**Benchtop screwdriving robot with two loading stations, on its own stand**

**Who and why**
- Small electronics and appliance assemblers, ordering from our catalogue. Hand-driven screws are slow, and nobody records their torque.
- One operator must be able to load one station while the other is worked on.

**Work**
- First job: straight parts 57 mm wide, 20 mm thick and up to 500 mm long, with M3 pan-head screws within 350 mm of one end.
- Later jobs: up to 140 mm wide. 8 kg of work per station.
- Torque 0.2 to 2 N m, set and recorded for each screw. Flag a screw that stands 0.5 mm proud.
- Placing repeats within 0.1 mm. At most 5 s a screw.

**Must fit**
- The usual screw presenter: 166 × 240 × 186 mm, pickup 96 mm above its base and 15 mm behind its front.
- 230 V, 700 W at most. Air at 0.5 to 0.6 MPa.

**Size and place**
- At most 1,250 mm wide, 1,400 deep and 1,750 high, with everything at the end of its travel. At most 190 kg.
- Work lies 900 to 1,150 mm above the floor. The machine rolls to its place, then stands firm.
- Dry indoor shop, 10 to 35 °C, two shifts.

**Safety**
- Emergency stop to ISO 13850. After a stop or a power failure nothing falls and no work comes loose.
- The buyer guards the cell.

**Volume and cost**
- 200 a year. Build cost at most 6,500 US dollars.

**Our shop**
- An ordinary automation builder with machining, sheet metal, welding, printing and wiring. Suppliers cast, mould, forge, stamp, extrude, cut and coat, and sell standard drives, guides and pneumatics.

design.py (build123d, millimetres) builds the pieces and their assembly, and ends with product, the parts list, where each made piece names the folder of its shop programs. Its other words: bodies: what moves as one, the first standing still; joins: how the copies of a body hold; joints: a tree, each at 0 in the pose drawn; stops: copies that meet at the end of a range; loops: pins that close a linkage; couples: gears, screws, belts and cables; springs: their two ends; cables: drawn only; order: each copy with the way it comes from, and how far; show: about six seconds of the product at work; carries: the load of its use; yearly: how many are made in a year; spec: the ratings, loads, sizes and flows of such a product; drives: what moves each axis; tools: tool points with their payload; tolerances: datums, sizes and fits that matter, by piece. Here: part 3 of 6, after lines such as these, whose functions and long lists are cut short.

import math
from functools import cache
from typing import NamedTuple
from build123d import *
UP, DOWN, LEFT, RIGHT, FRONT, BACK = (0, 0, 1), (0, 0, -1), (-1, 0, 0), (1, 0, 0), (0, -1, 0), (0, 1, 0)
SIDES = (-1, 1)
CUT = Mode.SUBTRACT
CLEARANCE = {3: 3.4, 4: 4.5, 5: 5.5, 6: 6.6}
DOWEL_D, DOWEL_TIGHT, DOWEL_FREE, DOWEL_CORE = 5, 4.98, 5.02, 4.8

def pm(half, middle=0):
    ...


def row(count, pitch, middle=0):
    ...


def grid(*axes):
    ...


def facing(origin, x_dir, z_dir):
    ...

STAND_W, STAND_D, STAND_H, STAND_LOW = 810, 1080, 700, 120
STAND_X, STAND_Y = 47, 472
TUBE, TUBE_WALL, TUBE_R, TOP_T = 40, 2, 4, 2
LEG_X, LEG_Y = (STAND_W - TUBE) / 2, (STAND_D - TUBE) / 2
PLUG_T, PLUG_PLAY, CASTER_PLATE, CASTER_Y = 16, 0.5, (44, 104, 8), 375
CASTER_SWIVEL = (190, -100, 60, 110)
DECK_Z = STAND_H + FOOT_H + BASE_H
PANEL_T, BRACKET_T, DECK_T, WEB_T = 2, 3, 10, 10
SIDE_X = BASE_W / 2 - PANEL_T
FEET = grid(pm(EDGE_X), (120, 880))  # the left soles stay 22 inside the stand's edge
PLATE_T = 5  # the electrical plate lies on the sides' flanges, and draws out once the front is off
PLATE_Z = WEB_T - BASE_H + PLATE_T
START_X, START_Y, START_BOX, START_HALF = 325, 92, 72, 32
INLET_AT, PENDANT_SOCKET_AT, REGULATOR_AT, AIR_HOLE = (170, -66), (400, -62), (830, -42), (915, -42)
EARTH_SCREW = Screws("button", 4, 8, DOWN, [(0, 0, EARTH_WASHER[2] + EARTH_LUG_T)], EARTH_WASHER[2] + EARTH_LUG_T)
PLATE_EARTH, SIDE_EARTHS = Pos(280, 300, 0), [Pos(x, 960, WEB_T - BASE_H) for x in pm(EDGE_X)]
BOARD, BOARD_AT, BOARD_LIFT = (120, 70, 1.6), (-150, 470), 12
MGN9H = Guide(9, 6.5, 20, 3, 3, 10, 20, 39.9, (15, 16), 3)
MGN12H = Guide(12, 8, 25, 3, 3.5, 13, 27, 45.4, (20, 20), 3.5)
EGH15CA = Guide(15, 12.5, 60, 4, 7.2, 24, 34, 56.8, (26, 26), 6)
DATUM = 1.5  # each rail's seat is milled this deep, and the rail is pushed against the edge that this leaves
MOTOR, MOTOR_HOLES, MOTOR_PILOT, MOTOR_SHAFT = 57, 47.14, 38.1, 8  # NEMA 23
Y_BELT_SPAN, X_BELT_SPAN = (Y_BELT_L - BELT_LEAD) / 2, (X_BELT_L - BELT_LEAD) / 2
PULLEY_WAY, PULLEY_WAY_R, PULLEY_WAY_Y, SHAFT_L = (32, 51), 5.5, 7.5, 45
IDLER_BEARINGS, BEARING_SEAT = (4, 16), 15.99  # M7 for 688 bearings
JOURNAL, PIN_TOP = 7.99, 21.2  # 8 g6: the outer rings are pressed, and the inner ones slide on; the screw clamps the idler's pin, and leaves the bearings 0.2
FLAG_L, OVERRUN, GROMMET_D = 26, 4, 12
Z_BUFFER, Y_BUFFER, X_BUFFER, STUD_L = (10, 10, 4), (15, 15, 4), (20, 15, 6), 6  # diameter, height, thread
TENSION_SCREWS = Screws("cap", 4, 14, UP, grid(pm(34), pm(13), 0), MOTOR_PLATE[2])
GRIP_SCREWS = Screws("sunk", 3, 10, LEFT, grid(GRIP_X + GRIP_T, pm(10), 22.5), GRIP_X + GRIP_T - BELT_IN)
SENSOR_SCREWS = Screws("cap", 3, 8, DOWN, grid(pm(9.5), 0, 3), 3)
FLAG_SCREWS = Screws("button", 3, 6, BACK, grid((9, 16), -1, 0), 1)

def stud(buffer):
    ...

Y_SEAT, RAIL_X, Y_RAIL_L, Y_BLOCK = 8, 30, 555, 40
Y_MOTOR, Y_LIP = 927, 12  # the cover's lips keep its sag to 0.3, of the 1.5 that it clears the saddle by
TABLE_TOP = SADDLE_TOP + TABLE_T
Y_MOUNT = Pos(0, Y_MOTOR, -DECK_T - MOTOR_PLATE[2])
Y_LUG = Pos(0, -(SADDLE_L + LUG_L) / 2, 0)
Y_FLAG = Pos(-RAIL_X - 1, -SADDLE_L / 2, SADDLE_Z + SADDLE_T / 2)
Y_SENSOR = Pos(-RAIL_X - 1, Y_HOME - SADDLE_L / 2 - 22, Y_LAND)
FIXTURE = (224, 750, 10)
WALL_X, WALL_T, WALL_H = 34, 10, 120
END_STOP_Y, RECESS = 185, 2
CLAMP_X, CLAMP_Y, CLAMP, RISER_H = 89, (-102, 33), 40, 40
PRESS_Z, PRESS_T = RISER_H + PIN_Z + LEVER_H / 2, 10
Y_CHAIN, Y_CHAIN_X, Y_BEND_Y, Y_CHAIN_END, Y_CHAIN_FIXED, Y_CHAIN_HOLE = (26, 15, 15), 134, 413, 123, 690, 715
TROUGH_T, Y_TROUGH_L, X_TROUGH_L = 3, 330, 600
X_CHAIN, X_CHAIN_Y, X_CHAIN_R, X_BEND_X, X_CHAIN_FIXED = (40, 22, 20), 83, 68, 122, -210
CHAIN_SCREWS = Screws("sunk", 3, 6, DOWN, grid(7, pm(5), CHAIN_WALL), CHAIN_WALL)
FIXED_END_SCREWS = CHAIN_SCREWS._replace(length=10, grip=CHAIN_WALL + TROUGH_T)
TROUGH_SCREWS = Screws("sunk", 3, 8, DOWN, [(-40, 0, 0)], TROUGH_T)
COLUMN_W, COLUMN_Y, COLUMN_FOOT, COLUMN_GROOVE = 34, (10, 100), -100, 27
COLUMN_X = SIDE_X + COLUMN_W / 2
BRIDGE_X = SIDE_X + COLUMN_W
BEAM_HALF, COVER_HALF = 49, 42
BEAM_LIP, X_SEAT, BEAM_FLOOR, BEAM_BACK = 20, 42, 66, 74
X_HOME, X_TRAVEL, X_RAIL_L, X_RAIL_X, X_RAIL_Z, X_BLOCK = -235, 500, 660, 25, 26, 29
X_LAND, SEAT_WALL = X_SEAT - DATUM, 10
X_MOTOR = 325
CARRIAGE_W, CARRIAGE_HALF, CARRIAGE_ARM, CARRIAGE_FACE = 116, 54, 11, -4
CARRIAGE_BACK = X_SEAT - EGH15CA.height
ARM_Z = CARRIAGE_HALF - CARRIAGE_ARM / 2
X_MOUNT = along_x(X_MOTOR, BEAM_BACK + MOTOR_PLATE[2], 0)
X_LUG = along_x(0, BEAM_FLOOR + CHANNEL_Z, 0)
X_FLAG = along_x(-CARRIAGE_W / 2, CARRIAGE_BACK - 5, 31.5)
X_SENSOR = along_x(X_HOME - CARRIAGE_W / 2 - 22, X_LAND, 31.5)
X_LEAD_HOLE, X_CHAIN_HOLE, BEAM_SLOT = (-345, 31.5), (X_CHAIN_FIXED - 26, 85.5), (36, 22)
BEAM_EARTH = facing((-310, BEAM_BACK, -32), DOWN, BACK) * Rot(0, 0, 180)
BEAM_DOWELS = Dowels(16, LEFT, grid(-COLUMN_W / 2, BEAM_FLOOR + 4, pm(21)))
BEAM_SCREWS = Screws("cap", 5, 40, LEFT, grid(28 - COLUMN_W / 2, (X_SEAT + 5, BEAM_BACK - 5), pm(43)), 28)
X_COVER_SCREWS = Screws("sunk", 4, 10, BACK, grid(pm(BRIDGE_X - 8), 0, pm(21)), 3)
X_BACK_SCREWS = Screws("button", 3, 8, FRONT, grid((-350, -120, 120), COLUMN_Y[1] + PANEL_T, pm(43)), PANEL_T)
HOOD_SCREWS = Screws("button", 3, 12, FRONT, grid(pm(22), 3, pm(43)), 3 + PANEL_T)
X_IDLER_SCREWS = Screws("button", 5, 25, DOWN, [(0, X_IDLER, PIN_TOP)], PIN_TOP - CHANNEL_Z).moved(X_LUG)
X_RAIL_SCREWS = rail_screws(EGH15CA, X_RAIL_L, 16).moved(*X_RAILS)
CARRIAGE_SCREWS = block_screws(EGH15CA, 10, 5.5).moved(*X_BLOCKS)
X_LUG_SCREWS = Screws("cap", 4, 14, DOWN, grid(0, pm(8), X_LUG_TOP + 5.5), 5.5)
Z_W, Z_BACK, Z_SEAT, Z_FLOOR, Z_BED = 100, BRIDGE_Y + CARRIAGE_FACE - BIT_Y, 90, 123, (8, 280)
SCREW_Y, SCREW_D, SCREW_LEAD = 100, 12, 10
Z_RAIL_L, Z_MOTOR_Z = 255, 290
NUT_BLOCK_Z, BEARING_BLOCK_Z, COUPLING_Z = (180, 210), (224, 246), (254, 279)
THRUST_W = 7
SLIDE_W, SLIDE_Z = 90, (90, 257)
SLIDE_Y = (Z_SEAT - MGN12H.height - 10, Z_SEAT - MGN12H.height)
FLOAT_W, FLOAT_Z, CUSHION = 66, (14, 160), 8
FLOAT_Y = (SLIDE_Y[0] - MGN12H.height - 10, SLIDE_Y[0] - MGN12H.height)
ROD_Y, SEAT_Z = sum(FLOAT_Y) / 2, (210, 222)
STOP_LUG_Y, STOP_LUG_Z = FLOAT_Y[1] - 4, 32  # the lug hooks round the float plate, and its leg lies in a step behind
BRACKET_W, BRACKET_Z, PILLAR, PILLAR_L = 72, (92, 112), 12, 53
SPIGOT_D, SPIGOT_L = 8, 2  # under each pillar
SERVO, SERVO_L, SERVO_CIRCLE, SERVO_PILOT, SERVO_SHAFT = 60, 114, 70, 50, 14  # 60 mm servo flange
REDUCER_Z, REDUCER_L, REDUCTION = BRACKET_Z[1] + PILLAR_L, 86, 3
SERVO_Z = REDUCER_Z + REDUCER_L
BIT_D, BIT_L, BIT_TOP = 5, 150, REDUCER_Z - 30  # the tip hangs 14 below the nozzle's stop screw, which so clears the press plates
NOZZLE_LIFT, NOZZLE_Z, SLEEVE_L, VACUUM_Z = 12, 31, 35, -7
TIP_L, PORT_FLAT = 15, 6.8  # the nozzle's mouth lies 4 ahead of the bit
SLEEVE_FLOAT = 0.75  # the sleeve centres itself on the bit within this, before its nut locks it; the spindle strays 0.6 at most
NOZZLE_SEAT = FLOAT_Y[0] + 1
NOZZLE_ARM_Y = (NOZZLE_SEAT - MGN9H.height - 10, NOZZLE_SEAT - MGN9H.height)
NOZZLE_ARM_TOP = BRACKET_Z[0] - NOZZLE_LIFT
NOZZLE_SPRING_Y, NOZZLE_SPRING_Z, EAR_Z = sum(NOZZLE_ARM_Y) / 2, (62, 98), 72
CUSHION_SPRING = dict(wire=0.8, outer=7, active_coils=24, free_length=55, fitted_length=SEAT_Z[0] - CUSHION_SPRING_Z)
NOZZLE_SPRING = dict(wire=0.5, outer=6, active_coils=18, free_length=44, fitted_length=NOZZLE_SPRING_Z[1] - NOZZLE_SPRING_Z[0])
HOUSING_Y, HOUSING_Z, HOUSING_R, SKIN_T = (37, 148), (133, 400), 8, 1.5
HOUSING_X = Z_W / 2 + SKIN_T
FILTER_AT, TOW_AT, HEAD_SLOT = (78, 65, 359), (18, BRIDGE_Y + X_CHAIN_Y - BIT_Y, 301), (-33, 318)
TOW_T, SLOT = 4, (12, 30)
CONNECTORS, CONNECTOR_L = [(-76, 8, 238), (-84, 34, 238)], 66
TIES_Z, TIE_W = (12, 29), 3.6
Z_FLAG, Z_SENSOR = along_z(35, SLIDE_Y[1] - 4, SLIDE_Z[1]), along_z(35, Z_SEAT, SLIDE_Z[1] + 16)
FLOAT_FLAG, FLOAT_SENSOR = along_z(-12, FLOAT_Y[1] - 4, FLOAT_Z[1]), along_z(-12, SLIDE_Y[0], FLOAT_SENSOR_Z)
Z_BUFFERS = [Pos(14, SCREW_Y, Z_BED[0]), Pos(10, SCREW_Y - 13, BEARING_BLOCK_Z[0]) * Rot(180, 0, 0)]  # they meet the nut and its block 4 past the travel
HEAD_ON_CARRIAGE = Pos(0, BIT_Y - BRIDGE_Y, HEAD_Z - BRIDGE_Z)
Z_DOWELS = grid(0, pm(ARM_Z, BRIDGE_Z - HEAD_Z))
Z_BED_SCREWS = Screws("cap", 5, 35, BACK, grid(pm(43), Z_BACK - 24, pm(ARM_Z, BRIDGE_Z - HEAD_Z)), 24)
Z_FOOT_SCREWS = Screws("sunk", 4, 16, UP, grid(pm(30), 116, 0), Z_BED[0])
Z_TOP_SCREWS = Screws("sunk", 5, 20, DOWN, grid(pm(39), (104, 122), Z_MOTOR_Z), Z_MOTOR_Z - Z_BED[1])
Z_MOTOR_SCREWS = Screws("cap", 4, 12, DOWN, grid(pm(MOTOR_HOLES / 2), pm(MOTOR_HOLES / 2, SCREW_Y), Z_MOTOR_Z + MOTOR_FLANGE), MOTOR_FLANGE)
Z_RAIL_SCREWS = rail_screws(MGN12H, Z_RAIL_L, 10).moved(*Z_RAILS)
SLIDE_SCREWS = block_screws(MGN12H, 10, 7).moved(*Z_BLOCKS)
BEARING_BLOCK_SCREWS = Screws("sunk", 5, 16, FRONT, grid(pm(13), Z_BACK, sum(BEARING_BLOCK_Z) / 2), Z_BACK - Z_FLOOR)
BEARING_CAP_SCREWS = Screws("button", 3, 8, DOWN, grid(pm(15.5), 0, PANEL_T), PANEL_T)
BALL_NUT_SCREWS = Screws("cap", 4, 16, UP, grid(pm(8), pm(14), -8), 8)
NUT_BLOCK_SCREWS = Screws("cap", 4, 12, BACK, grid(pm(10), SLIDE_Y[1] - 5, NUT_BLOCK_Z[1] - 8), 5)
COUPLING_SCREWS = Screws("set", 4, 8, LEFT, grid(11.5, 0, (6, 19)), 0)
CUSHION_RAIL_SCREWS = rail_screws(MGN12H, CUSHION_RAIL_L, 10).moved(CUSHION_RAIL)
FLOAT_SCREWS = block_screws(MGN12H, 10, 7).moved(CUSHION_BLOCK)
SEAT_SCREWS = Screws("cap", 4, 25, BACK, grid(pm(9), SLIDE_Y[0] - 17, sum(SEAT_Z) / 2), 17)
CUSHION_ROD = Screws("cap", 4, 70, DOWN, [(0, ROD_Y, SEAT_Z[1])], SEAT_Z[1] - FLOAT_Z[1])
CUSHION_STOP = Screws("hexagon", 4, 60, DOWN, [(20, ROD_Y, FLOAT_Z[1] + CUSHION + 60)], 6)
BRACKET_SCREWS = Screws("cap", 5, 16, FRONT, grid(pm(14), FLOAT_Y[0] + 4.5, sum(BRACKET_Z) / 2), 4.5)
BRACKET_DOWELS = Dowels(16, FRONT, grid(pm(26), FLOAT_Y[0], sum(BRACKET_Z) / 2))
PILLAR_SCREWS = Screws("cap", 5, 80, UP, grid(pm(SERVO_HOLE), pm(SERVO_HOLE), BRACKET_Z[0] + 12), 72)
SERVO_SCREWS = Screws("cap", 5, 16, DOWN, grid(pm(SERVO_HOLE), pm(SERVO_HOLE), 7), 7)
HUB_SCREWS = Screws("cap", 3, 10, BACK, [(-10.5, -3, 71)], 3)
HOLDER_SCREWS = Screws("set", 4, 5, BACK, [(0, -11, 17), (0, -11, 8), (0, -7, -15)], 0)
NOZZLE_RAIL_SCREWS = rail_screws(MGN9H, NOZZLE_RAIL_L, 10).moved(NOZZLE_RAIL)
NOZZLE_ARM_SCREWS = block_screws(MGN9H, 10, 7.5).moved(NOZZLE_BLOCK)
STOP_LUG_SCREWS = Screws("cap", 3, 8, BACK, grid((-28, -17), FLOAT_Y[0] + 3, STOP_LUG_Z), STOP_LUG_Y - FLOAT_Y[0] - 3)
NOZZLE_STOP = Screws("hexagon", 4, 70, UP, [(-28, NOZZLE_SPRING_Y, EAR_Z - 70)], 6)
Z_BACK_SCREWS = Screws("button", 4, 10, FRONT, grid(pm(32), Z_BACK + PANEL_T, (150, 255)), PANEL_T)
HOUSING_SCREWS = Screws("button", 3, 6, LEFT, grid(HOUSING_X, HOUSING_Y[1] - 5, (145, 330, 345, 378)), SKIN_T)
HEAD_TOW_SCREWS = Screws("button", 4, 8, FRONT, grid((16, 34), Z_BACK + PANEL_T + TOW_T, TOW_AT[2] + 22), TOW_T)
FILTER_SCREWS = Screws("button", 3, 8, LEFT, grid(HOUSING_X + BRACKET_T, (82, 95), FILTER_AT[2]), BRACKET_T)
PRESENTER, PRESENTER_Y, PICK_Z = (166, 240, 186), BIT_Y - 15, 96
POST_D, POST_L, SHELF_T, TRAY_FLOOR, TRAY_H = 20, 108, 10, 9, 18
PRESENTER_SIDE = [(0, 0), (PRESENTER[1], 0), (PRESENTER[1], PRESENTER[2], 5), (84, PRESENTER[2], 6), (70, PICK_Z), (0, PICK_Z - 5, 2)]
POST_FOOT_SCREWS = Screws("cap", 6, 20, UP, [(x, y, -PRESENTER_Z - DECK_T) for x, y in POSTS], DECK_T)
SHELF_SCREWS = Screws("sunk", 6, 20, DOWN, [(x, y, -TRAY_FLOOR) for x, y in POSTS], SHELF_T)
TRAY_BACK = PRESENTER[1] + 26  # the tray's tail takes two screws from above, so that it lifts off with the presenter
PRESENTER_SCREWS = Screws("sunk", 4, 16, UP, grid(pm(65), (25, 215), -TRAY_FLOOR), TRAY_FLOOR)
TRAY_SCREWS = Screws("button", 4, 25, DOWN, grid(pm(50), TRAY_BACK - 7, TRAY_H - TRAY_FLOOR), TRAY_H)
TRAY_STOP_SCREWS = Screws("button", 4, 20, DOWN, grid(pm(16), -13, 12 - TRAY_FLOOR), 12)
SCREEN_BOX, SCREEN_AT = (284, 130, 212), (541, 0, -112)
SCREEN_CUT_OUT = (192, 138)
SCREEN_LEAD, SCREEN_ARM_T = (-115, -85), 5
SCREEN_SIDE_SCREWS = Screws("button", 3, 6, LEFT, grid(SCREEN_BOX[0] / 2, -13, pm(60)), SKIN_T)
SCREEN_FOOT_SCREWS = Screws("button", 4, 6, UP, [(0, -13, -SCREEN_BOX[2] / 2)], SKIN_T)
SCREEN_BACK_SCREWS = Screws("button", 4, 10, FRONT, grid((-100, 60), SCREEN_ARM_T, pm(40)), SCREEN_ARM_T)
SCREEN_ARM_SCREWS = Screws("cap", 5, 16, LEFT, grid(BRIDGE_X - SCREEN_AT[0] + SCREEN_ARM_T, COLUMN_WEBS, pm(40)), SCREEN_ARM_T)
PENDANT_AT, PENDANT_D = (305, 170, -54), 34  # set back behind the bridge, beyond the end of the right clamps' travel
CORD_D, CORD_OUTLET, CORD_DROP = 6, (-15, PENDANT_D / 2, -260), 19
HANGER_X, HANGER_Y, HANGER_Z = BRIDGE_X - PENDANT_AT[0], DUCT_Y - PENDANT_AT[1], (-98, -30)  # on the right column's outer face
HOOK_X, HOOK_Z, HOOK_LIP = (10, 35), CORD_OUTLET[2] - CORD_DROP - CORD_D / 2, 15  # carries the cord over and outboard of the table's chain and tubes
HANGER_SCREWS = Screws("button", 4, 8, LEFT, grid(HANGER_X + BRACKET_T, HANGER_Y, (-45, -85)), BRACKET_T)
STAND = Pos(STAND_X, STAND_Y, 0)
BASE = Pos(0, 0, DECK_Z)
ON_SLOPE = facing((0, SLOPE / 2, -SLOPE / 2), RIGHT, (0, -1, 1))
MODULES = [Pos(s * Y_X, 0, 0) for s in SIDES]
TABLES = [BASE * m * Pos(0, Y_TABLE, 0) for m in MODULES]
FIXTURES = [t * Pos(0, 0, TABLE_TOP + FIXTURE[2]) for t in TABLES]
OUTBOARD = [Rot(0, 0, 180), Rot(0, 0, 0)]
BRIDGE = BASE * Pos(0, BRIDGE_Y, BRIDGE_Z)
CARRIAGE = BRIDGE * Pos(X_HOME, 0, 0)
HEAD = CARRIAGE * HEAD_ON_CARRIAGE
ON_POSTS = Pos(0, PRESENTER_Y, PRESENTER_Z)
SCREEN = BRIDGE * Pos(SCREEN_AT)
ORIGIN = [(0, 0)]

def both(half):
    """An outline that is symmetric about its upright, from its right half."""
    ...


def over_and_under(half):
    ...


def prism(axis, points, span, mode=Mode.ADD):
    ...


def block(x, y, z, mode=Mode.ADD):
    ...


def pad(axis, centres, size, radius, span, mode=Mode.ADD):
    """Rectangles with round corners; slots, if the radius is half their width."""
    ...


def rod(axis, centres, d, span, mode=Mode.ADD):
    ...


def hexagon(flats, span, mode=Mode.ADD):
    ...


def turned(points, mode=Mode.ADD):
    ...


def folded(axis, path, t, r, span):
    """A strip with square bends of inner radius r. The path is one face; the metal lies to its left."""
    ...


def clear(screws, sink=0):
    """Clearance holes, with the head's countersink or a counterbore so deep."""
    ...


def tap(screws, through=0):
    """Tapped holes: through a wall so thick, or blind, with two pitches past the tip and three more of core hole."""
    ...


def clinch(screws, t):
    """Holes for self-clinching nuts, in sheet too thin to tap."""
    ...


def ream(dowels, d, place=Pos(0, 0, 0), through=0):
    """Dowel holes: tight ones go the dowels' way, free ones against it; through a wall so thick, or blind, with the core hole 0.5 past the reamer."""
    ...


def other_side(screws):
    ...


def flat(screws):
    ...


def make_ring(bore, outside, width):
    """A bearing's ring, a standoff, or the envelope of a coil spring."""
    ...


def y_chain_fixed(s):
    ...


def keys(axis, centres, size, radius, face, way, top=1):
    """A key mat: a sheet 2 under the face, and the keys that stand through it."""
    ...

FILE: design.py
def x_beam_profile():
    rear = COLUMN_Y[1]
    with BuildPart() as part:
        prism("x", over_and_under([(BEAM_FLOOR, 18), (X_LAND, 18), (X_LAND, 45), (BEAM_LIP, 45), (BEAM_LIP, BEAM_HALF, 2), (rear, BEAM_HALF, 1),
                                   (rear, 40), (rear - 7, 40), (rear - 7, 45), (BEAM_BACK, 45, 1)]), 2 * SIDE_X)
        for s in SIDES:
            prism("x", [(X_SEAT + SEAT_WALL, s * 23), (BEAM_FLOOR, s * 23), (BEAM_FLOOR, s * 44, 7), (X_SEAT + SEAT_WALL, s * 44, 5)], 2 * SIDE_X, CUT)
    return part.part


X_CHAIN_START = Pos(X_CHAIN_FIXED, X_CHAIN_Y, BEAM_HALF + TROUGH_T)
X_HOOD = Pos(X_MOTOR, COLUMN_Y[1] + PANEL_T, 0)


def make_x_beam():
    with BuildPart() as part:
        add(x_beam_profile())
        pad("y", [(X_RAIL_X, 0)], (X_RAIL_L + 12, 2 * X_RAIL_Z + EGH15CA.rail_w), 5.5, (X_LAND, X_SEAT), CUT)  # both seats and their datum edges
        tap(X_RAIL_SCREWS, SEAT_WALL)
        tap(X_IDLER_SCREWS, 8)
        tap(TENSION_SCREWS.moved(X_MOUNT), 8)
        tap(EARTH_SCREW.moved(BEAM_EARTH), 8)
        tap(SENSOR_SCREWS.moved(X_SENSOR))
        tap(X_BACK_SCREWS, 7)
        tap(HOOD_SCREWS.moved(X_HOOD), 7)
        tap(FIXED_END_SCREWS.moved(X_CHAIN_START), 4)
        tap(TROUGH_SCREWS.moved(X_CHAIN_START * Pos(X_TROUGH_L, 0, 0)), 4)
        tap(BEAM_SCREWS.moved(Pos(COLUMN_X, 0, 0)))
        tap(other_side(BEAM_SCREWS.moved(Pos(COLUMN_X, 0, 0))))
        ream(BEAM_DOWELS, DOWEL_TIGHT, Pos(COLUMN_X, 0, 0))
        ream(other_side(BEAM_DOWELS), DOWEL_TIGHT, Pos(-COLUMN_X, 0, 0))
        rod("z", flat(GRIP_SCREWS.moved(Pos(X_HOME, 0, 0) * X_LUG)), 7, (-BEAM_HALF, 0), CUT)  # ways to the belt grip's screws
        pad("y", [(X_MOTOR + PULLEY_WAY_Y, 0)], PULLEY_WAY[::-1], PULLEY_WAY_R, (BEAM_FLOOR, BEAM_BACK), CUT)
        rod("y", [X_LEAD_HOLE], GROMMET_D, (X_LAND, BEAM_BACK), CUT)
        pad("z", [X_CHAIN_HOLE], BEAM_SLOT, 7, (39, BEAM_HALF), CUT)
    return part.part


def x_cover_profile():
    with BuildPart() as part:
        prism("x", over_and_under([(0, COVER_HALF, 6.5), (7, COVER_HALF), (7, COVER_HALF - 3), (3, COVER_HALF - 3, 3.5)]), 2 * BRIDGE_X)
    return part.part


def make_x_cover():
    with BuildPart() as part:
        add(x_cover_profile())
        clear(X_COVER_SCREWS)
    return part.part


def make_x_back_cover():
    depth = (COLUMN_Y[1], COLUMN_Y[1] + PANEL_T)
    with BuildPart() as part:
        pad("y", ORIGIN, (2 * BRIDGE_X, 2 * BEAM_HALF), 2, depth)
        pad("y", [(X_MOTOR, 0)], (76, 62), 3, depth, CUT)
        clear(X_BACK_SCREWS)
        clear(HOOD_SCREWS.moved(X_HOOD))
    return part.part


def make_x_motor_hood():
    with BuildPart() as part:
        pad("y", ORIGIN, (82, 96), 6, (0, 3))
        pad("y", ORIGIN, (82, 70), 6, (0, 60))
        pad("y", ORIGIN, (78, 66), 4, (0, 58), CUT)
        pad("y", grid(0, row(5, 10)), (50, 4), 2, (58, 60), CUT)
        clear(HOOD_SCREWS)
    return part.part


def make_x_carriage():  # its arms reach forward over and under the cover
    inner = CARRIAGE_HALF - CARRIAGE_ARM
    with BuildPart() as part:
        prism("x", over_and_under([(CARRIAGE_BACK - 10, inner), (CARRIAGE_FACE, inner), (CARRIAGE_FACE, CARRIAGE_HALF), (CARRIAGE_BACK, CARRIAGE_HALF)]), CARRIAGE_W)
        clear(CARRIAGE_SCREWS, 4.5)
        clear(X_LUG_SCREWS.moved(X_LUG), 4.5)
        tap(Z_BED_SCREWS.moved(HEAD_ON_CARRIAGE))
        tap(FLAG_SCREWS.moved(X_FLAG))
        rod("y", grid(0, pm(ARM_Z)), DOWEL_TIGHT, (CARRIAGE_FACE, CARRIAGE_BACK), CUT)  # dowels
    return part.part

# ======== Z axis
def make_z_bed():
    with BuildPart() as part:
        prism("z", both([(20, Z_FLOOR), (20, Z_SEAT), (Z_W / 2 - 0.5, Z_SEAT), (Z_W / 2 - 0.5, Z_BACK)]), Z_BED)
        for s in SIDES:  # the rails' datum edges
            block((s * 20, s * (RAIL_X - MGN12H.rail_w / 2)), (Z_SEAT - DATUM, Z_SEAT), (Z_BED[0], Z_BED[0] + Z_RAIL_L))
        clear(Z_BED_SCREWS, 17)
        clear(BEARING_BLOCK_SCREWS)
        for screws in (Z_RAIL_SCREWS, Z_FOOT_SCREWS, Z_TOP_SCREWS, Z_BACK_SCREWS, SENSOR_SCREWS.moved(Z_SENSOR)):
            tap(screws)
        rod("y", Z_DOWELS, DOWEL_FREE, (Z_FLOOR, Z_BACK), CUT)
    return part.part


def make_z_foot_plate():
    with BuildPart() as part:
        prism("z", both([(Z_W / 2 - 0.5, SLIDE_Y[1] + 3, 3), (Z_W / 2 - 0.5, Z_BACK)]), (0, Z_BED[0]))
        rod("z", [(0, SCREW_Y)], BEARING_SEAT, (3, Z_BED[0]), CUT)
        rod("z", [(0, SCREW_Y)], 13, (0, 3), CUT)
        clear(Z_FOOT_SCREWS)
        tap(stud(Z_BUFFER).moved(Z_BUFFERS[0]), Z_BED[0])
    return part.part


def make_z_motor_plate():
    depth = (Z_BED[1], Z_MOTOR_Z)
    with BuildPart() as part:
        prism("z", both([(31, SCREW_Y - 31, 3), (31, Z_SEAT + 2, 6), (47, Z_SEAT + 2, 2), (47, Z_BACK - 1, 2)]), depth)
        rod("z", [(0, SCREW_Y)], MOTOR_PILOT + 0.1, depth, CUT)
        clear(Z_TOP_SCREWS)
        tap(Z_MOTOR_SCREWS, Z_MOTOR_Z - Z_BED[1])
    return part.part


ON_THRUST_BEARINGS = Pos(0, SCREW_Y, BEARING_BLOCK_Z[1])


def make_z_bearing_block():
    top = BEARING_BLOCK_Z[1]
    with BuildPart() as part:
        block(39, (SLIDE_Y[1] + 3, Z_FLOOR), (BEARING_BLOCK_Z[0], top - 0.1))  # the outer rings stand proud, so that the cap nips them
        rod("z", [(0, SCREW_Y)], 22, (top - 2 * THRUST_W, top), CUT)  # H7 seat for a pair of 708 bearings
        rod("z", [(0, SCREW_Y)], 18, BEARING_BLOCK_Z, CUT)
        for s in SIDES:
            prism("z", [(s * 16, SLIDE_Y[1]), (s * 16, Z_SEAT - 2, 8), (s * 21, Z_SEAT + 3), (s * 21, SLIDE_Y[1])], BEARING_BLOCK_Z, CUT)  # room for the guide blocks
        tap(BEARING_BLOCK_SCREWS)
        tap(BEARING_CAP_SCREWS.moved(ON_THRUST_BEARINGS))
        tap(stud(Z_BUFFER).moved(Z_BUFFERS[1]))
    return part.part


def make_z_bearing_cap():
    with BuildPart() as part:
        prism("z", both([(9, -14, 3), (19.5, -5, 3), (19.5, 5, 3), (9, 14, 3)]), (0, PANEL_T))
        Hole(18 / 2)
        clear(BEARING_CAP_SCREWS)
    return part.part


def make_thrust_outer_ring():  # with its balls and cage
    with BuildPart() as part:
        turned([(8.5, 0), (11, 0), (11, THRUST_W), (8.5, THRUST_W), (8.5, THRUST_W - 1), (6.03, THRUST_W - 1), (6.03, 1), (8.5, 1)])
    return part.part


def make_thrust_nut():
    with BuildPart() as part:
        rod("z", ORIGIN, 12, (0, 2.5))
        pad("z", ORIGIN, (14, 14), 2, (2.5, 6.5))
        Hole(8 / 2)
    return part.part


def make_ball_screw():
    shoulder, top = BEARING_BLOCK_Z[1] - 2 * THRUST_W, COUPLING_Z[0] + 12
    with BuildPart() as part:
        turned([(0, 2), (3.5, 2), (JOURNAL / 2, 2.5), (JOURNAL / 2, 9), (SCREW_D / 2, 9), (SCREW_D / 2, shoulder), (4, shoulder), (4, top - 0.5), (3.5, top), (0, top)])
        block((3.5, 5), 8, (COUPLING_Z[0], top), CUT)
    return part.part


def make_ball_nut():
    with BuildPart() as part:
        rod("z", ORIGIN, 41, (-8, 0))
        block(30, 50, (-8, 0), Mode.INTERSECT)
        rod("z", ORIGIN, 23.96, (0, 29))
        Hole(SCREW_D / 2 + 0.03)
        clear(BALL_NUT_SCREWS)
    return part.part


def make_z_nut_block():
    with BuildPart() as part:
        prism("z", both([(16, SLIDE_Y[1]), (16, SCREW_Y + 20, 4)]), NUT_BLOCK_Z)
        rod("z", [(0, SCREW_Y)], 24, NUT_BLOCK_Z, CUT)
        tap(BALL_NUT_SCREWS.moved(Pos(0, SCREW_Y, NUT_BLOCK_Z[0])))
        tap(NUT_BLOCK_SCREWS)
    return part.part


def make_coupling():
    length = COUPLING_Z[1] - COUPLING_Z[0]
    with BuildPart() as part:
        turned([(4, 0), (12.5, 0), (12.5, 10), (10, 10), (10, length - 10), (12.5, length - 10), (12.5, length), (4, length)])
        rod("x", [p[1:] for p in COUPLING_SCREWS.at], 4, (0, 13), CUT)
    return part.part


def make_z_slide():
    with BuildPart() as part:
        pad("y", [(0, sum(SLIDE_Z) / 2)], (SLIDE_W, SLIDE_Z[1] - SLIDE_Z[0]), 2, SLIDE_Y)
        clear(SLIDE_SCREWS, 3)
        clear(NUT_BLOCK_SCREWS, 5)
        for screws in (CUSHION_RAIL_SCREWS, SEAT_SCREWS, SENSOR_SCREWS.moved(FLOAT_SENSOR)):
            tap(screws, 10)
        tap(FLAG_SCREWS.moved(Z_FLAG))
    return part.part


def make_z_housing():
    with BuildPart() as part:
        folded("z", [(-HOUSING_X, HOUSING_Y[1]), (-HOUSING_X, HOUSING_Y[0]), (HOUSING_X, HOUSING_Y[0]), (HOUSING_X, HOUSING_Y[1])], SKIN_T, HOUSING_R, HOUSING_Z)
        clear(HOUSING_SCREWS)
        clear(other_side(HOUSING_SCREWS))
        clinch(FILTER_SCREWS, SKIN_T)
    return part.part


def make_z_housing_lid():
    with BuildPart() as part:
        prism("z", both([(Z_W / 2 - 0.1, HOUSING_Y[0] + SKIN_T + 0.1, HOUSING_R), (Z_W / 2 - 0.1, HOUSING_Y[1])]), (-SKIN_T, 0))
    return part.part


def head_slot(more, span, mode=Mode.ADD):
    pad("y", [HEAD_SLOT], (SLOT[0] + more, SLOT[1] + more), (SLOT[0] + more) / 2, span, mode)


def make_z_back_cover():
    half = Z_W / 2
    with BuildPart() as part:
        folded("z", [(-half, HOUSING_Y[1]), (-half, Z_BACK), (half, Z_BACK), (half, HOUSING_Y[1])], PANEL_T, PANEL_T, (HOUSING_Z[0], HOUSING_Z[1] - 4))
        clear(Z_BACK_SCREWS)
        for screws in (HOUSING_SCREWS, other_side(HOUSING_SCREWS), HEAD_TOW_SCREWS):
            clinch(screws, PANEL_T)
        head_slot(0, (Z_BACK, Z_BACK + PANEL_T), CUT)
    return part.part


def make_slot_grommet():
    face = Z_BACK + PANEL_T
    with BuildPart() as part:
        head_slot(0, (Z_BACK - 1, face))
        head_slot(3, (face, face + 1))
        head_slot(-2, (Z_BACK - 1, face + 1), CUT)
    return part.part


HEAD_CHAIN_END = Pos(TOW_AT)


def make_x_tow_bracket():
    x, y, z = TOW_AT
    with BuildPart() as part:
        folded("x", [(Z_BACK + PANEL_T, z + 30), (Z_BACK + PANEL_T, z - TOW_T), (y + 20, z - TOW_T)], TOW_T, TOW_T, (8, 42))
        block((8, x + 44), pm(20, y), (z - TOW_T, z))
        clear(HEAD_TOW_SCREWS)
        tap(CHAIN_SCREWS.moved(HEAD_CHAIN_END), TOW_T)
    return part.part


def make_filter_bracket():
    x, y, z = FILTER_AT
    with BuildPart() as part:
        folded("z", [(HOUSING_X, y + 36), (HOUSING_X, y), (x + 9, y)], BRACKET_T, BRACKET_T, pm(9, z))
        rod("y", [(x, z)], 10.5, (y, y + BRACKET_T), CUT)
        clear(FILTER_SCREWS)
    return part.part


def make_vacuum_filter():
    with BuildPart() as part:
        turned([(1.3, -12), (5, -12), (5, 0), (10, 0), (10, 24, 3), (5, 24), (5, 32), (1.3, 32)])
    return part.part


# ======== Floating head and spindle
def make_spring_seat():
    with BuildPart() as part:
        block((-15, 26), (FLOAT_Y[0] - 1, SLIDE_Y[0]), SEAT_Z)
        clear(SEAT_SCREWS, 7)
        clear(CUSHION_ROD)
        tap(CUSHION_STOP, SEAT_Z[1] - SEAT_Z[0])
    return part.part


def coil(spring):
    return make_ring(spring["outer"] - 2 * spring["wire"], spring["outer"], spring["fitted_length"])


def make_cushion_spring():
    return coil(CUSHION_SPRING)


def make_nozzle_spring():
    return coil(NOZZLE_SPRING)


def make_float_plate():
    with BuildPart() as part:
        block(FLOAT_W, FLOAT_Y, FLOAT_Z)
        edge = MGN9H.rail_w / 2
        prism("y", [(-edge - 3, 0), (edge, 0), (edge, BRACKET_Z[0] + 5, 4.5), (-edge - 3, BRACKET_Z[0] + 5, 4.5)], (FLOAT_Y[0], NOZZLE_SEAT), CUT)  # the rail's seat and datum edge
        prism("y", [(-FLOAT_W, 0), (-8, 0), (-8, STOP_LUG_Z + 10, 4.5), (-FLOAT_W, STOP_LUG_Z + 10)], (STOP_LUG_Y, FLOAT_Y[1]), CUT)
        ream(BRACKET_DOWELS, DOWEL_FREE, through=10)
        clear(FLOAT_SCREWS, 3)
        clear(STOP_LUG_SCREWS, 3)
        clear(BRACKET_SCREWS, 5.5)
        tap(NOZZLE_RAIL_SCREWS, 10)
        for screws in (CUSHION_ROD, FLAG_SCREWS.moved(FLOAT_FLAG)):
            tap(screws)
    return part.part


def make_spindle_bracket():
    half = BRACKET_W / 2
    with BuildPart() as part:
        prism("z", both([(half - 4, -33), (half, -29), (half, FLOAT_Y[0])]), BRACKET_Z)
        rod("z", ORIGIN, 9, BRACKET_Z, CUT)
        rod("z", [(0, NOZZLE_SPRING_Y)], 6.5, NOZZLE_SPRING_Z, CUT)
        clear(PILLAR_SCREWS, 12)
        rod("z", flat(PILLAR_SCREWS), SPIGOT_D + 0.1, (BRACKET_Z[1] - SPIGOT_L - 0.5, BRACKET_Z[1]), CUT)
        tap(BRACKET_SCREWS)
        ream(BRACKET_DOWELS, DOWEL_TIGHT)
    return part.part


def make_pillar():
    with BuildPart() as part:
        block(PILLAR, PILLAR, (0, PILLAR_L))
        rod("z", ORIGIN, SPIGOT_D, (-SPIGOT_L, 0))
        Hole(5.2 / 2)
    return part.part


def make_reducer_flange():
    with BuildPart() as part:
        pad("z", ORIGIN, (SERVO, SERVO), 3, (0, 11))
        rod("z", ORIGIN, 58, (11, 16))
        rod("z", ORIGIN, SERVO_PILOT, (-3, 0))
        Hole(17.06 / 2)
        rod("z", flat(SERVO_SCREWS), CLEARANCE[5], (0, 11), CUT)
    return part.part


def make_reducer_ring_gear():
    with BuildPart() as part:
        turned([(23, 16), (29.5, 16), (29.5, 52), (23, 52)])
    return part.part


def make_reducer_adapter():
    with BuildPart() as part:
        pad("z", ORIGIN, (SERVO, SERVO), 3, (61, REDUCER_L))
        turned([(0, 61), (29, 61), (43, 69), (43, REDUCER_L), (0, REDUCER_L)], Mode.INTERSECT)
        rod("z", ORIGIN, 59.5, (52, 61))
        turned([(0, 52), (15.03, 52), (15.03, REDUCER_L - 4), (SERVO_PILOT / 2, REDUCER_L - 4), (SERVO_PILOT / 2, REDUCER_L), (0, REDUCER_L)], CUT)
        rod("y", [HUB_SCREWS.at[0][::2]], 11, (-SERVO / 2, -3), CUT)  # reaches the input's clamp screw
        rod("z", flat(SERVO_SCREWS), 5, (REDUCER_L - 12, REDUCER_L), CUT)
    return part.part


def make_reducer_sun():  # with its clamping hub
    with BuildPart() as part:
        turned([(0, 30), (11, 30), (11, 50), (15, 50), (15, 80), (SERVO_SHAFT / 2, 80), (SERVO_SHAFT / 2, 55), (0, 55)])
        block((-16, 0), 1, (62, 80), CUT)
        clear(HUB_SCREWS, 12)
        tap(HUB_SCREWS, 14)
    return part.part


def make_reducer_carrier():  # with its three planets and the output shaft
    with BuildPart() as part:
        turned([(0, -30), (6.5, -30), (6.98, -29.5), (6.98, -4), (8.5, -4), (8.5, 16.05), (22, 16.05), (22, 29), (0, 29)])
        rod("z", [tuple(p.position)[:2] for p in PolarLocations(17, 3)], 11.6, (29, 48))
        block(14, (-8, -6), (-30, -6), CUT)
    return part.part


def make_servo():
    half = SERVO / 2
    with BuildPart() as part:
        pad("z", ORIGIN, (SERVO, SERVO), 3, (0, 7))
        prism("z", both([(19, -half, 1), (19, -19, 5), (half, -19, 1), (half, 19, 1), (19, 19, 5), (19, half, 1)]), (7, SERVO_L))
        for s in SIDES:
            block(SERVO, (s * (half - 0.6), s * half), (77, 78), CUT)  # seam of the encoder's cap
            block((s * (half - 0.6), s * half), SERVO, (77, 78), CUT)
        rod("z", ORIGIN, SERVO_PILOT - 0.04, (-3, 0))
        pad("y", [(-half - 4, 58)], (16, 24), 4, (-18, 4))  # outlet of the power lead
        rod("x", [(-8, 107)], 12, (-half - 11, -half))  # outlet of the encoder lead
        rod("z", ORIGIN, SERVO_SHAFT + 0.06, (-3, 96), CUT)
        rod("z", ORIGIN, 31, (14, 70), CUT)
        rod("z", ORIGIN, 36, (88, 94), CUT)
        clear(SERVO_SCREWS)
    return part.part


def make_servo_rotor():  # with its encoder disc
    with BuildPart() as part:
        rod("z", ORIGIN, SERVO_SHAFT, (-30, 95))
        rod("z", ORIGIN, 30, (14.1, 69.9))
        rod("z", ORIGIN, 34, (90, 92))
    return part.part


def flying_lead(connector, points, way_in):
    """One of the motor's own leads, from its in-line connector to the outlet."""
    with BuildPart() as plugs:
        turned([(0, 0), (5, 0), (9, 10), (11, 10), (11, 26), (12.5, 26), (12.5, 40), (11, 40), (11, 56), (9, 56), (5, CONNECTOR_L), (0, CONNECTOR_L)])
    with BuildPart() as part:
        with BuildLine() as path:
            Spline(Vector(connector) + Vector(UP) * CONNECTOR_L, *points, tangents=(UP, way_in))
        with BuildSketch(Plane(path.line @ 0)):
            Circle(3)
        sweep()
        with Locations(connector):
            add(plugs.part)
    return part.part


def make_servo_power_lead():
    return flying_lead(CONNECTORS[0], [(-82, -6, 323), (-86, -22, 302), (-74, -20, 277), (-48, -12, 274), (-36, -8, SERVO_Z + 46)], UP)


def make_servo_encoder_lead():
    return flying_lead(CONNECTORS[1], [(-79, 24, 331), (-62, -2, 353), (-41, -8, SERVO_Z + 107)], RIGHT)


def make_cable_tie(d):
    """Round both connectors, where they have this diameter."""
    span = math.dist(*CONNECTORS)
    with BuildPart() as part:
        pad("z", ORIGIN, (span + d + 2, d + 2), d / 2 + 1, (0, TIE_W))
        block(5, (-d / 2 - 4, 0), (0, TIE_W))
        pad("z", ORIGIN, (span + d, d), d / 2, (0, TIE_W), CUT)
    return part.part


def make_bit_holder():  # origin at the end of the reducer's shaft, which takes the bit's thrust
    with BuildPart() as part:
        turned([(BIT_D / 2, -20), (3.1, -21), (6.5, -21), (7, -20.5), (7, -10), (11, -8), (11, 22.5), (10.5, 23), (7.4, 23), (7, 22.6), (7, -1), (BIT_D / 2, -1)])
        rod("y", [(0, z) for x, y, z in HOLDER_SCREWS.at], 4, (-12, 0), CUT)
    return part.part


def make_bit():
    with BuildPart() as part:
        turned([(0, -BIT_L), (0.6, -BIT_L), (BIT_D / 2 - 0.01, 4 - BIT_L), (BIT_D / 2 - 0.01, -0.6), (2.1, 0), (0, 0)])
        pad("z", grid(pm(2), pm(2)), (3, 3), 0, (-BIT_L, 5 - BIT_L), CUT)
        block(BIT_D, (-3, -2), (-20, 0), CUT)
    return part.part


def make_nozzle_arm():
    with BuildPart() as part:
        prism("y", [(12, NOZZLE_Z), (12, NOZZLE_ARM_TOP), (-33, NOZZLE_ARM_TOP), (-33, EAR_Z), (-12, EAR_Z, 7), (-12, NOZZLE_Z)], NOZZLE_ARM_Y)
        block(24, (-11, NOZZLE_ARM_Y[0]), (NOZZLE_Z, NOZZLE_Z + 8))
        rod("z", ORIGIN, 12 + 2 * SLEEVE_FLOAT, (NOZZLE_Z, NOZZLE_Z + 8), CUT)
        rod("z", [(0, NOZZLE_SPRING_Y)], 6.5, NOZZLE_SPRING_Z, CUT)
        clear(NOZZLE_ARM_SCREWS, 2.5)
    return part.part


def make_stop_lug():
    front, back, top = 23, STOP_LUG_Y + 6, STOP_LUG_Z + 6
    with BuildPart() as part:
        pad("z", [(-22.5, (front + back) / 2)], (21, back - front), 2, (FLOAT_Z[0] - 6, top))
        block(FLOAT_W, (front, STOP_LUG_Y), (FLOAT_Z[0], top), CUT)
        tap(STOP_LUG_SCREWS, 6)
        tap(NOZZLE_STOP, 6)
    return part.part


def make_vacuum_sleeve():  # origin at the shoulder under the arm; the neck is M12 x 1
    with BuildPart() as part:
        turned([(4, -SLEEVE_L), (6, -SLEEVE_L), (6.5, 0.5 - SLEEVE_L), (6.5, -14), (8, -14), (8, 0), (6, 0), (6, 14.3), (5.3, 15),
                (4, 15), (4, 5), (3.1, 5), (3.1, 8 - SLEEVE_L), (4, 8 - SLEEVE_L)])
        block((PORT_FLAT, 9), 16, (-14, 0), CUT)  # flat for the fitting's gasket
        rod("x", [(0, VACUUM_Z)], 5, (0, 9), CUT)  # M5 port
    return part.part


def make_bit_bush():  # 0.02 tight in the sleeve, 0.07 of play on the bit
    with BuildPart() as part:
        turned([(2.525, 1.1), (3.15, 0), (3.7, 0), (4.01, 0.6), (4.01, 10), (2.525, 10)])
    return part.part


def make_nozzle_tip():  # 0.02 tight in the sleeve; an ISO 7045 M3 head (5.3 to 5.6) seats in the cone under the 5.1 throat
    with BuildPart() as part:
        turned([(2.9, -TIP_L), (3.5, -TIP_L), (4.01, 7 - TIP_L), (4.01, 7.4), (3.7, 8), (3.1, 8), (3.1, 4 - TIP_L), (2.55, 3 - TIP_L), (2.55, 2.1 - TIP_L), (2.9, 2 - TIP_L)])
    return part.part


def make_vacuum_fitting():
    with BuildPart() as part:
        turned([(0, -3.5), (2.5, -3.5), (2.5, 0), (4.5, 0), (4.5, 13), (3, 13), (3, 14), (4.5, 14), (4.5, 16), (0, 16)])
        hexagon(10, (0, 5))
        Hole(1.3)
    return part.part


# ======== Screw presenter
def make_presenter_post():
    with BuildPart() as part:
        rod("z", ORIGIN, POST_D, (0, POST_L))
        chamfer(part.edges().filter_by(GeomType.CIRCLE), 0.5)
        tap(POST_FOOT_SCREWS._replace(at=[(0, 0, -DECK_T)]))
        tap(SHELF_SCREWS._replace(at=[(0, 0, POST_L + SHELF_T)]))
    return part.part


def make_presenter_shelf():
    with BuildPart() as part:
        prism("z", both([(86, -20, 5), (86, TRAY_BACK, 5)]), (-TRAY_FLOOR - SHELF_T, -TRAY_FLOOR))
        clear(SHELF_SCREWS)
        tap(TRAY_SCREWS, SHELF_T)
        tap(TRAY_STOP_SCREWS, SHELF_T)
    return part.part


def make_presenter_tray():
    w, d, h = PRESENTER
    with BuildPart() as part:
        prism("z", both([(w / 2 + 8, -8, 8), (w / 2 + 8, TRAY_BACK, 8)]), (-TRAY_FLOOR, TRAY_H - TRAY_FLOOR))
        pad("z", [(0, d / 2)], (w + 4, d + 4), 6.5, (0, TRAY_H), CUT)
        block((-69, -55), (-10, 0), (0, TRAY_H), CUT)
        clear(PRESENTER_SCREWS)
        clear(TRAY_SCREWS)
    return part.part


def make_tray_stop():
    with BuildPart() as part:
        block(52, (-18, -8), (-TRAY_FLOOR, 12 - TRAY_FLOOR))
        clear(TRAY_STOP_SCREWS)
    return part.part


PRESENTER_FACE = facing((0, 70, PICK_Z), RIGHT, (0, PICK_Z - PRESENTER[2], 14))


def make_presenter():
    w, d, h = PRESENTER
    with BuildPart() as part:
        prism("x", PRESENTER_SIDE, w - 4)
        block(w - 24, (100, 200), (60, h), CUT)  # hopper
        block(w - 12, (94, 206), (h - 2, h), CUT)
        block((-10, 11), (60, 100), (PICK_Z - 8, PICK_Z + 18), CUT)  # the rail's way out
        block(78, (0, 62), (PICK_Z - 8, PICK_Z + 1), CUT)
        block(31, (0, 6), (54, PICK_Z), CUT)
        rod("y", [(0, PICK_Z + 26)], 6, (100, 200))  # brush
        block(4, (125, 175), (PICK_Z + 3, PICK_Z + 26))
        rod("y", grid((-32, -4, 26), 32), 9, (-1.5, 0))
        rod("y", grid((-32, -4, 26), 32), 3.5, (-1.5, 0), CUT)
        prism("y", [(50, h), (72, h), (72, h + 2), (61, h + 2), (54, h + 5), (50, h + 2)], (214, 228))  # rocker switch
        rod("z", flat(PRESENTER_SCREWS), 4, (0, 9), CUT)
    return part.part


def make_presenter_cheek():
    with BuildPart() as part:
        prism("x", PRESENTER_SIDE, 2)
    return part.part


def make_presenter_lid():
    with BuildPart() as part:
        block(PRESENTER[0] - 13, (94.5, 205.5), (-2, 0))
        rod("z", [(-33, 115)], 20, (-2, 0), CUT)
    return part.part


def make_escapement():
    with BuildPart() as part:
        block(46, (0, 62), (PICK_Z - 8, PICK_Z - 1))
        rod("z", [(0, 30)], 36, (PICK_Z - 1, PICK_Z))  # the disc that parts the screws
        rod("z", [(0, 15), (15, 30), (0, 45), (-15, 30)], 3.2, (PICK_Z - 7, PICK_Z), CUT)
        block(9, (50, 199), (PICK_Z - 8, PICK_Z))  # rail
        block(3.2, (50, 199), (PICK_Z - 6, PICK_Z), CUT)
        block(30, (2, 6), (55, PICK_Z - 8))
        block(9, (2, 5), (74, PICK_Z - 8), CUT)
        rod("y", grid(pm(9.5), (63, 80)), 5, (0, 2))
        block((12, 20), (54, 60), (PICK_Z - 1, PICK_Z + 16))  # hold-down bracket
        block((12, 34), (60, 63), (PICK_Z + 8, PICK_Z + 20))
        block((-3, 34), (54, 66), (PICK_Z + 3, PICK_Z + 4.5))
    return part.part


def make_screw_sensor():
    with BuildPart() as part:
        pad("y", [(0, 5)], (14, 10), 2, 14)
    return part.part


def make_counter():
    with BuildPart() as part:
        pad("z", ORIGIN, (46, 36), 2, (0, 1))
        pad("z", [(0, 8)], (33, 14), 0, (0.4, 1), CUT)
        rod("z", grid((-14, -2, 6, 14), -10), 6, (1, 2))
    return part.part


def make_counter_display():
    with BuildPart() as part:
        pad("z", [(0, 8)], (33, 14), 0, (0.4, 1.2))
    return part.part


# ======== Touchscreen and pendant
def make_screen_box():
    (w, d, h), t = SCREEN_BOX, SKIN_T
    with BuildPart() as part:
        folded("z", [(-w / 2, 0), (-w / 2, -d), (w / 2, -d), (w / 2, 0)], t, t, h - 5 * t)
        folded("x", [(0, h / 2), (-d, h / 2), (-d, -h / 2), (0, -h / 2)], t, t, w - 5 * t)
        for s in SIDES:  # past the corner reliefs the walls widen until they nearly meet
            block((s * w / 2, s * (w / 2 - t)), (3 * t - d, 0), h - 2 * t - 0.6)
            block(w - 2 * t - 0.6, (3 * t - d, 0), (s * h / 2, s * (h / 2 - t)))
        pad("y", ORIGIN, SCREEN_CUT_OUT, 1, (-d, t - d), CUT)
        for screws in (SCREEN_SIDE_SCREWS, other_side(SCREEN_SIDE_SCREWS), SCREEN_FOOT_SCREWS):
            clear(screws)
    return part.part


def make_screen_back():
    x, z, t = SCREEN_BOX[0] / 2 - SKIN_T, SCREEN_BOX[2] / 2 - SKIN_T, PANEL_T
    with BuildPart() as part:
        folded("z", [(x, -20), (x, 0), (-x, 0), (-x, -20)], t, t, (2.5 * t - z, z - 0.5))
        folded("x", [(-20, -z), (0, -z), (0, 0)], t, t, 2 * x - 6 * t)
        for screws in (SCREEN_SIDE_SCREWS, other_side(SCREEN_SIDE_SCREWS), SCREEN_FOOT_SCREWS, SCREEN_BACK_SCREWS):
            clinch(screws, t)
        rod("y", [SCREEN_LEAD], 12.3, (-t, 0), CUT)
    return part.part


def make_screen_gland():
    with BuildPart() as part:
        turned([(0, -8), (6, -8), (6, 0), (7.4, 0), (7.4, 20, 4), (0, 20)])
        hexagon(15, (0, 4))
        hexagon(15, (8, 15))
        Hole(3.1)
    return part.part


def make_screen_arm():
    x = BRIDGE_X - SCREEN_AT[0]
    with BuildPart() as part:
        folded("z", [(x, 70), (x, 0), (75, 0)], SCREEN_ARM_T, SCREEN_ARM_T, 110)
        clear(SCREEN_ARM_SCREWS)
        clear(SCREEN_BACK_SCREWS)
    return part.part


def make_touchscreen_glass():
    with BuildPart() as part:
        block(155, (-6, -5), 88)
    return part.part


def make_touchscreen():
    with BuildPart() as part:
        pad("y", ORIGIN, (205, 150), 5, (-6, 0))
        chamfer(part.edges().group_by(Axis.Y)[0], 1.5)
        pad("y", ORIGIN, (SCREEN_CUT_OUT[0] - 1, SCREEN_CUT_OUT[1] - 1), 2, (0, 30))
        add(make_touchscreen_glass(), mode=CUT)
    return part.part


def make_touchscreen_clip():
    with BuildPart() as part:
        block(16, (12, 22), (0, 9))
        rod("y", [(0, 5)], 4, (SKIN_T, 28))
    return part.part


PENDANT_KEYS = [*grid(row(5, 14.5), row(6, 12, -203)), (0, -127), *grid((-29, 0, 29), (-143, -156)), *grid(pm(14.5), -150)]


@cache
def make_pendant_keys():
    with BuildPart() as part:
        keys("y", PENDANT_KEYS, (12.5, 9.5), 2, 0, -1)
    return part.part


def make_pendant_display():
    with BuildPart() as part:
        block(115, (0.5, 1.5), (-82, -14))
    return part.part

def make_pendant():
    with BuildPart() as part:
        prism("y", both([(73, 0, 9), (73, -103, 20), (53, -132, 25), (50, -250, 11)]), (0, PENDANT_D))
        fillet(part.edges().group_by(Axis.Y)[-1], 8)
        fillet(part.edges().group_by(Axis.Y)[0], 4)
        block(115, (0, 1.5), (-82, -14), CUT)
        block(136, (0, 0.6), (-101, -99), CUT)  # seam between the display's frame and the keys
        add(make_pendant_keys(), mode=CUT)
        rod("y", grid(pm(42), -114), 9, (-1, 0))
        rod("z", [CORD_OUTLET[:2]], 14, (CORD_OUTLET[2], -245))
        block(50, (PENDANT_D, PENDANT_D + 4), (-30, -24))  # ledge over the magnets in its back
    return part.part


def make_pendant_hanger():
    with BuildPart() as part:
        folded("z", [(-40, PENDANT_D), (HANGER_X, PENDANT_D), (HANGER_X, HANGER_Y - 8)], BRACKET_T, BRACKET_T, HANGER_Z)
        folded("x", [(PENDANT_D, HANGER_Z[0]), (PENDANT_D, HOOK_Z), (BRACKET_T, HOOK_Z), (BRACKET_T, HOOK_Z + HOOK_LIP)], BRACKET_T, BRACKET_T, HOOK_X)
        fillet(part.edges().filter_by(Axis.Y).group_by(SortBy.LENGTH)[0], 3)
        clear(HANGER_SCREWS)
    return part.part


# ======== Where each copy stands
def at(frame, points, turn=Rot(0, 0, 0)):
    return [frame * Pos(*p) * turn for p in points]


def each(frames, *places):
    return [frame * place for frame in frames for place in places]


def midway(a, b):
    return Plane(origin=(Vector(a) + Vector(b)) / 2, z_dir=Vector(b) - Vector(a)).location


TO_BACK, TO_FRONT, TURNED_OVER = Rot(-90, 0, 0), Rot(90, 0, 0), Rot(180, 0, 0)
LEGS = grid(pm(LEG_X), pm(LEG_Y))
RAIL_LEVELS = (STAND_LOW + TUBE / 2, STAND_H - TOP_T - TUBE / 2)
CASTERS = [STAND * Pos(x, y, STAND_LOW - CASTER_PLATE[2]) for y in pm(CASTER_Y) for x in pm(LEG_X)]
FORKS = [c * Rot(0, 0, a) for c, a in zip(CASTERS, CASTER_SWIVEL)]
CONTROLS = BASE * ON_SLOPE
ON_PLATE = BASE * Pos(0, 0, PLATE_Z)
ON_BOARD = ON_PLATE * Pos(*BOARD_AT, BOARD_LIFT - PLATE_T)
START_BOXES = at(BASE, grid(pm(START_X), START_Y, 0))
BEDS = each([BASE], *MODULES)
DRIVE_LINES = [*BEDS, BRIDGE * X_LUG]  # left Y, right Y and X, in this order wherever they share a piece
MOTOR_PLATES = [*each(BEDS, Y_MOUNT), BRIDGE * X_MOUNT]
PULLEYS = [line * Pos(0, y, 0) for line, y in zip(DRIVE_LINES, (Y_MOTOR, Y_MOTOR, X_MOTOR))]
BELT_SPANS = (Y_BELT_SPAN, Y_BELT_SPAN, X_BELT_SPAN)
IDLERS = [pulley * Pos(0, -span, 0) for pulley, span in zip(PULLEYS, BELT_SPANS)]
BELTS = [pulley * Pos(0, -span / 2, 0) for pulley, span in zip(PULLEYS, BELT_SPANS)]
EARTHS = [ON_PLATE * PLATE_EARTH, *each([BASE], *SIDE_EARTHS), BRIDGE * BEAM_EARTH]
LUGS = [*each(TABLES, Y_LUG), CARRIAGE * X_LUG]
SENSORS = [*each(BEDS, Y_SENSOR), BRIDGE * X_SENSOR, HEAD * Z_SENSOR, HEAD * FLOAT_SENSOR]
FLAGS = [*each(TABLES, Y_FLAG), CARRIAGE * X_FLAG, HEAD * Z_FLAG, HEAD * FLOAT_FLAG]
WALLS = each(FIXTURES, *[Pos(x, 0, 0) for x in pm(WALL_X)])
LEDGES = [wall * turn for wall, turn in zip(WALLS, 2 * OUTBOARD)]
END_STOPS = each(FIXTURES, Pos(0, END_STOP_Y, WALL_H - RECESS))
PRESS_PLATES = [f * Pos(s * CLAMP_X, sum(CLAMP_Y) / 2, PRESS_Z) * turn for f, s, turn in zip(FIXTURES, SIDES, OUTBOARD)]
TOW_PLATES = [f * Pos(s * Y_CHAIN_X, Y_CHAIN_END - 7, -FIXTURE[2]) * turn for f, s, turn in zip(FIXTURES, SIDES, OUTBOARD)]
Y_FIXED_ENDS = [BASE * y_chain_fixed(s) for s in SIDES]
Y_MOVING_ENDS = [t * Pos(s * Y_CHAIN_X, Y_CHAIN_END, TABLE_TOP) * Rot(0, 0, -90) for t, s in zip(TABLES, SIDES)]
Z_SCREW = HEAD * Pos(0, SCREW_Y, 0)
Z_MOTOR = Z_SCREW * Pos(0, 0, Z_MOTOR_Z) * TURNED_OVER
REDUCER, ON_REDUCER, NOZZLE = HEAD * Pos(0, 0, REDUCER_Z), HEAD * Pos(0, 0, SERVO_Z), HEAD * Pos(0, 0, NOZZLE_Z)
FEEDER = BASE * ON_POSTS
ROUND_CONNECTORS = HEAD * facing((Vector(CONNECTORS[0]) + Vector(CONNECTORS[1])) / 2, Vector(CONNECTORS[1]) - Vector(CONNECTORS[0]), UP)
COUNTER = FEEDER * PRESENTER_FACE * Pos(45, 53, 0)
SCREEN_FACE = SCREEN * Pos(0, -SCREEN_BOX[1], 0)
MAINS_CORD = [(SIDE_X + 52, INLET_AT[0] - 12, INLET_AT[1]), (438, 158, -66), (450, 95, -122), (464, 60, -130), (464, -10, -220), (464, -10, 3.5 - DECK_Z), (464, 100, 3.5 - DECK_Z), (464, 170, 11 - DECK_Z)]
OVER_HOOK = [CORD_OUTLET, *grid((CORD_OUTLET[0], HOOK_X[1] + 15), CORD_OUTLET[1], CORD_OUTLET[2] - CORD_DROP)]
PENDANT_CORD = [(316, 678, 68), (352, 625, 50), (392, 520, 15), (425, 440, -55), (425, *PENDANT_SOCKET_AT), (SIDE_X + 30, *PENDANT_SOCKET_AT)]

AT = {
    "Stand leg": at(STAND * Pos(0, 0, STAND_LOW), LEGS),
    "Stand cross rail": at(STAND, grid(0, pm(LEG_Y), RAIL_LEVELS) + [(0, y - STAND_Y, RAIL_LEVELS[1]) for x, y in FEET[:2]]),
    "Stand side rail": at(STAND, grid(pm(LEG_X), 0, RAIL_LEVELS), Rot(0, 0, 90)),
    "Stand top": [STAND * Pos(0, 0, STAND_H - TOP_T)],
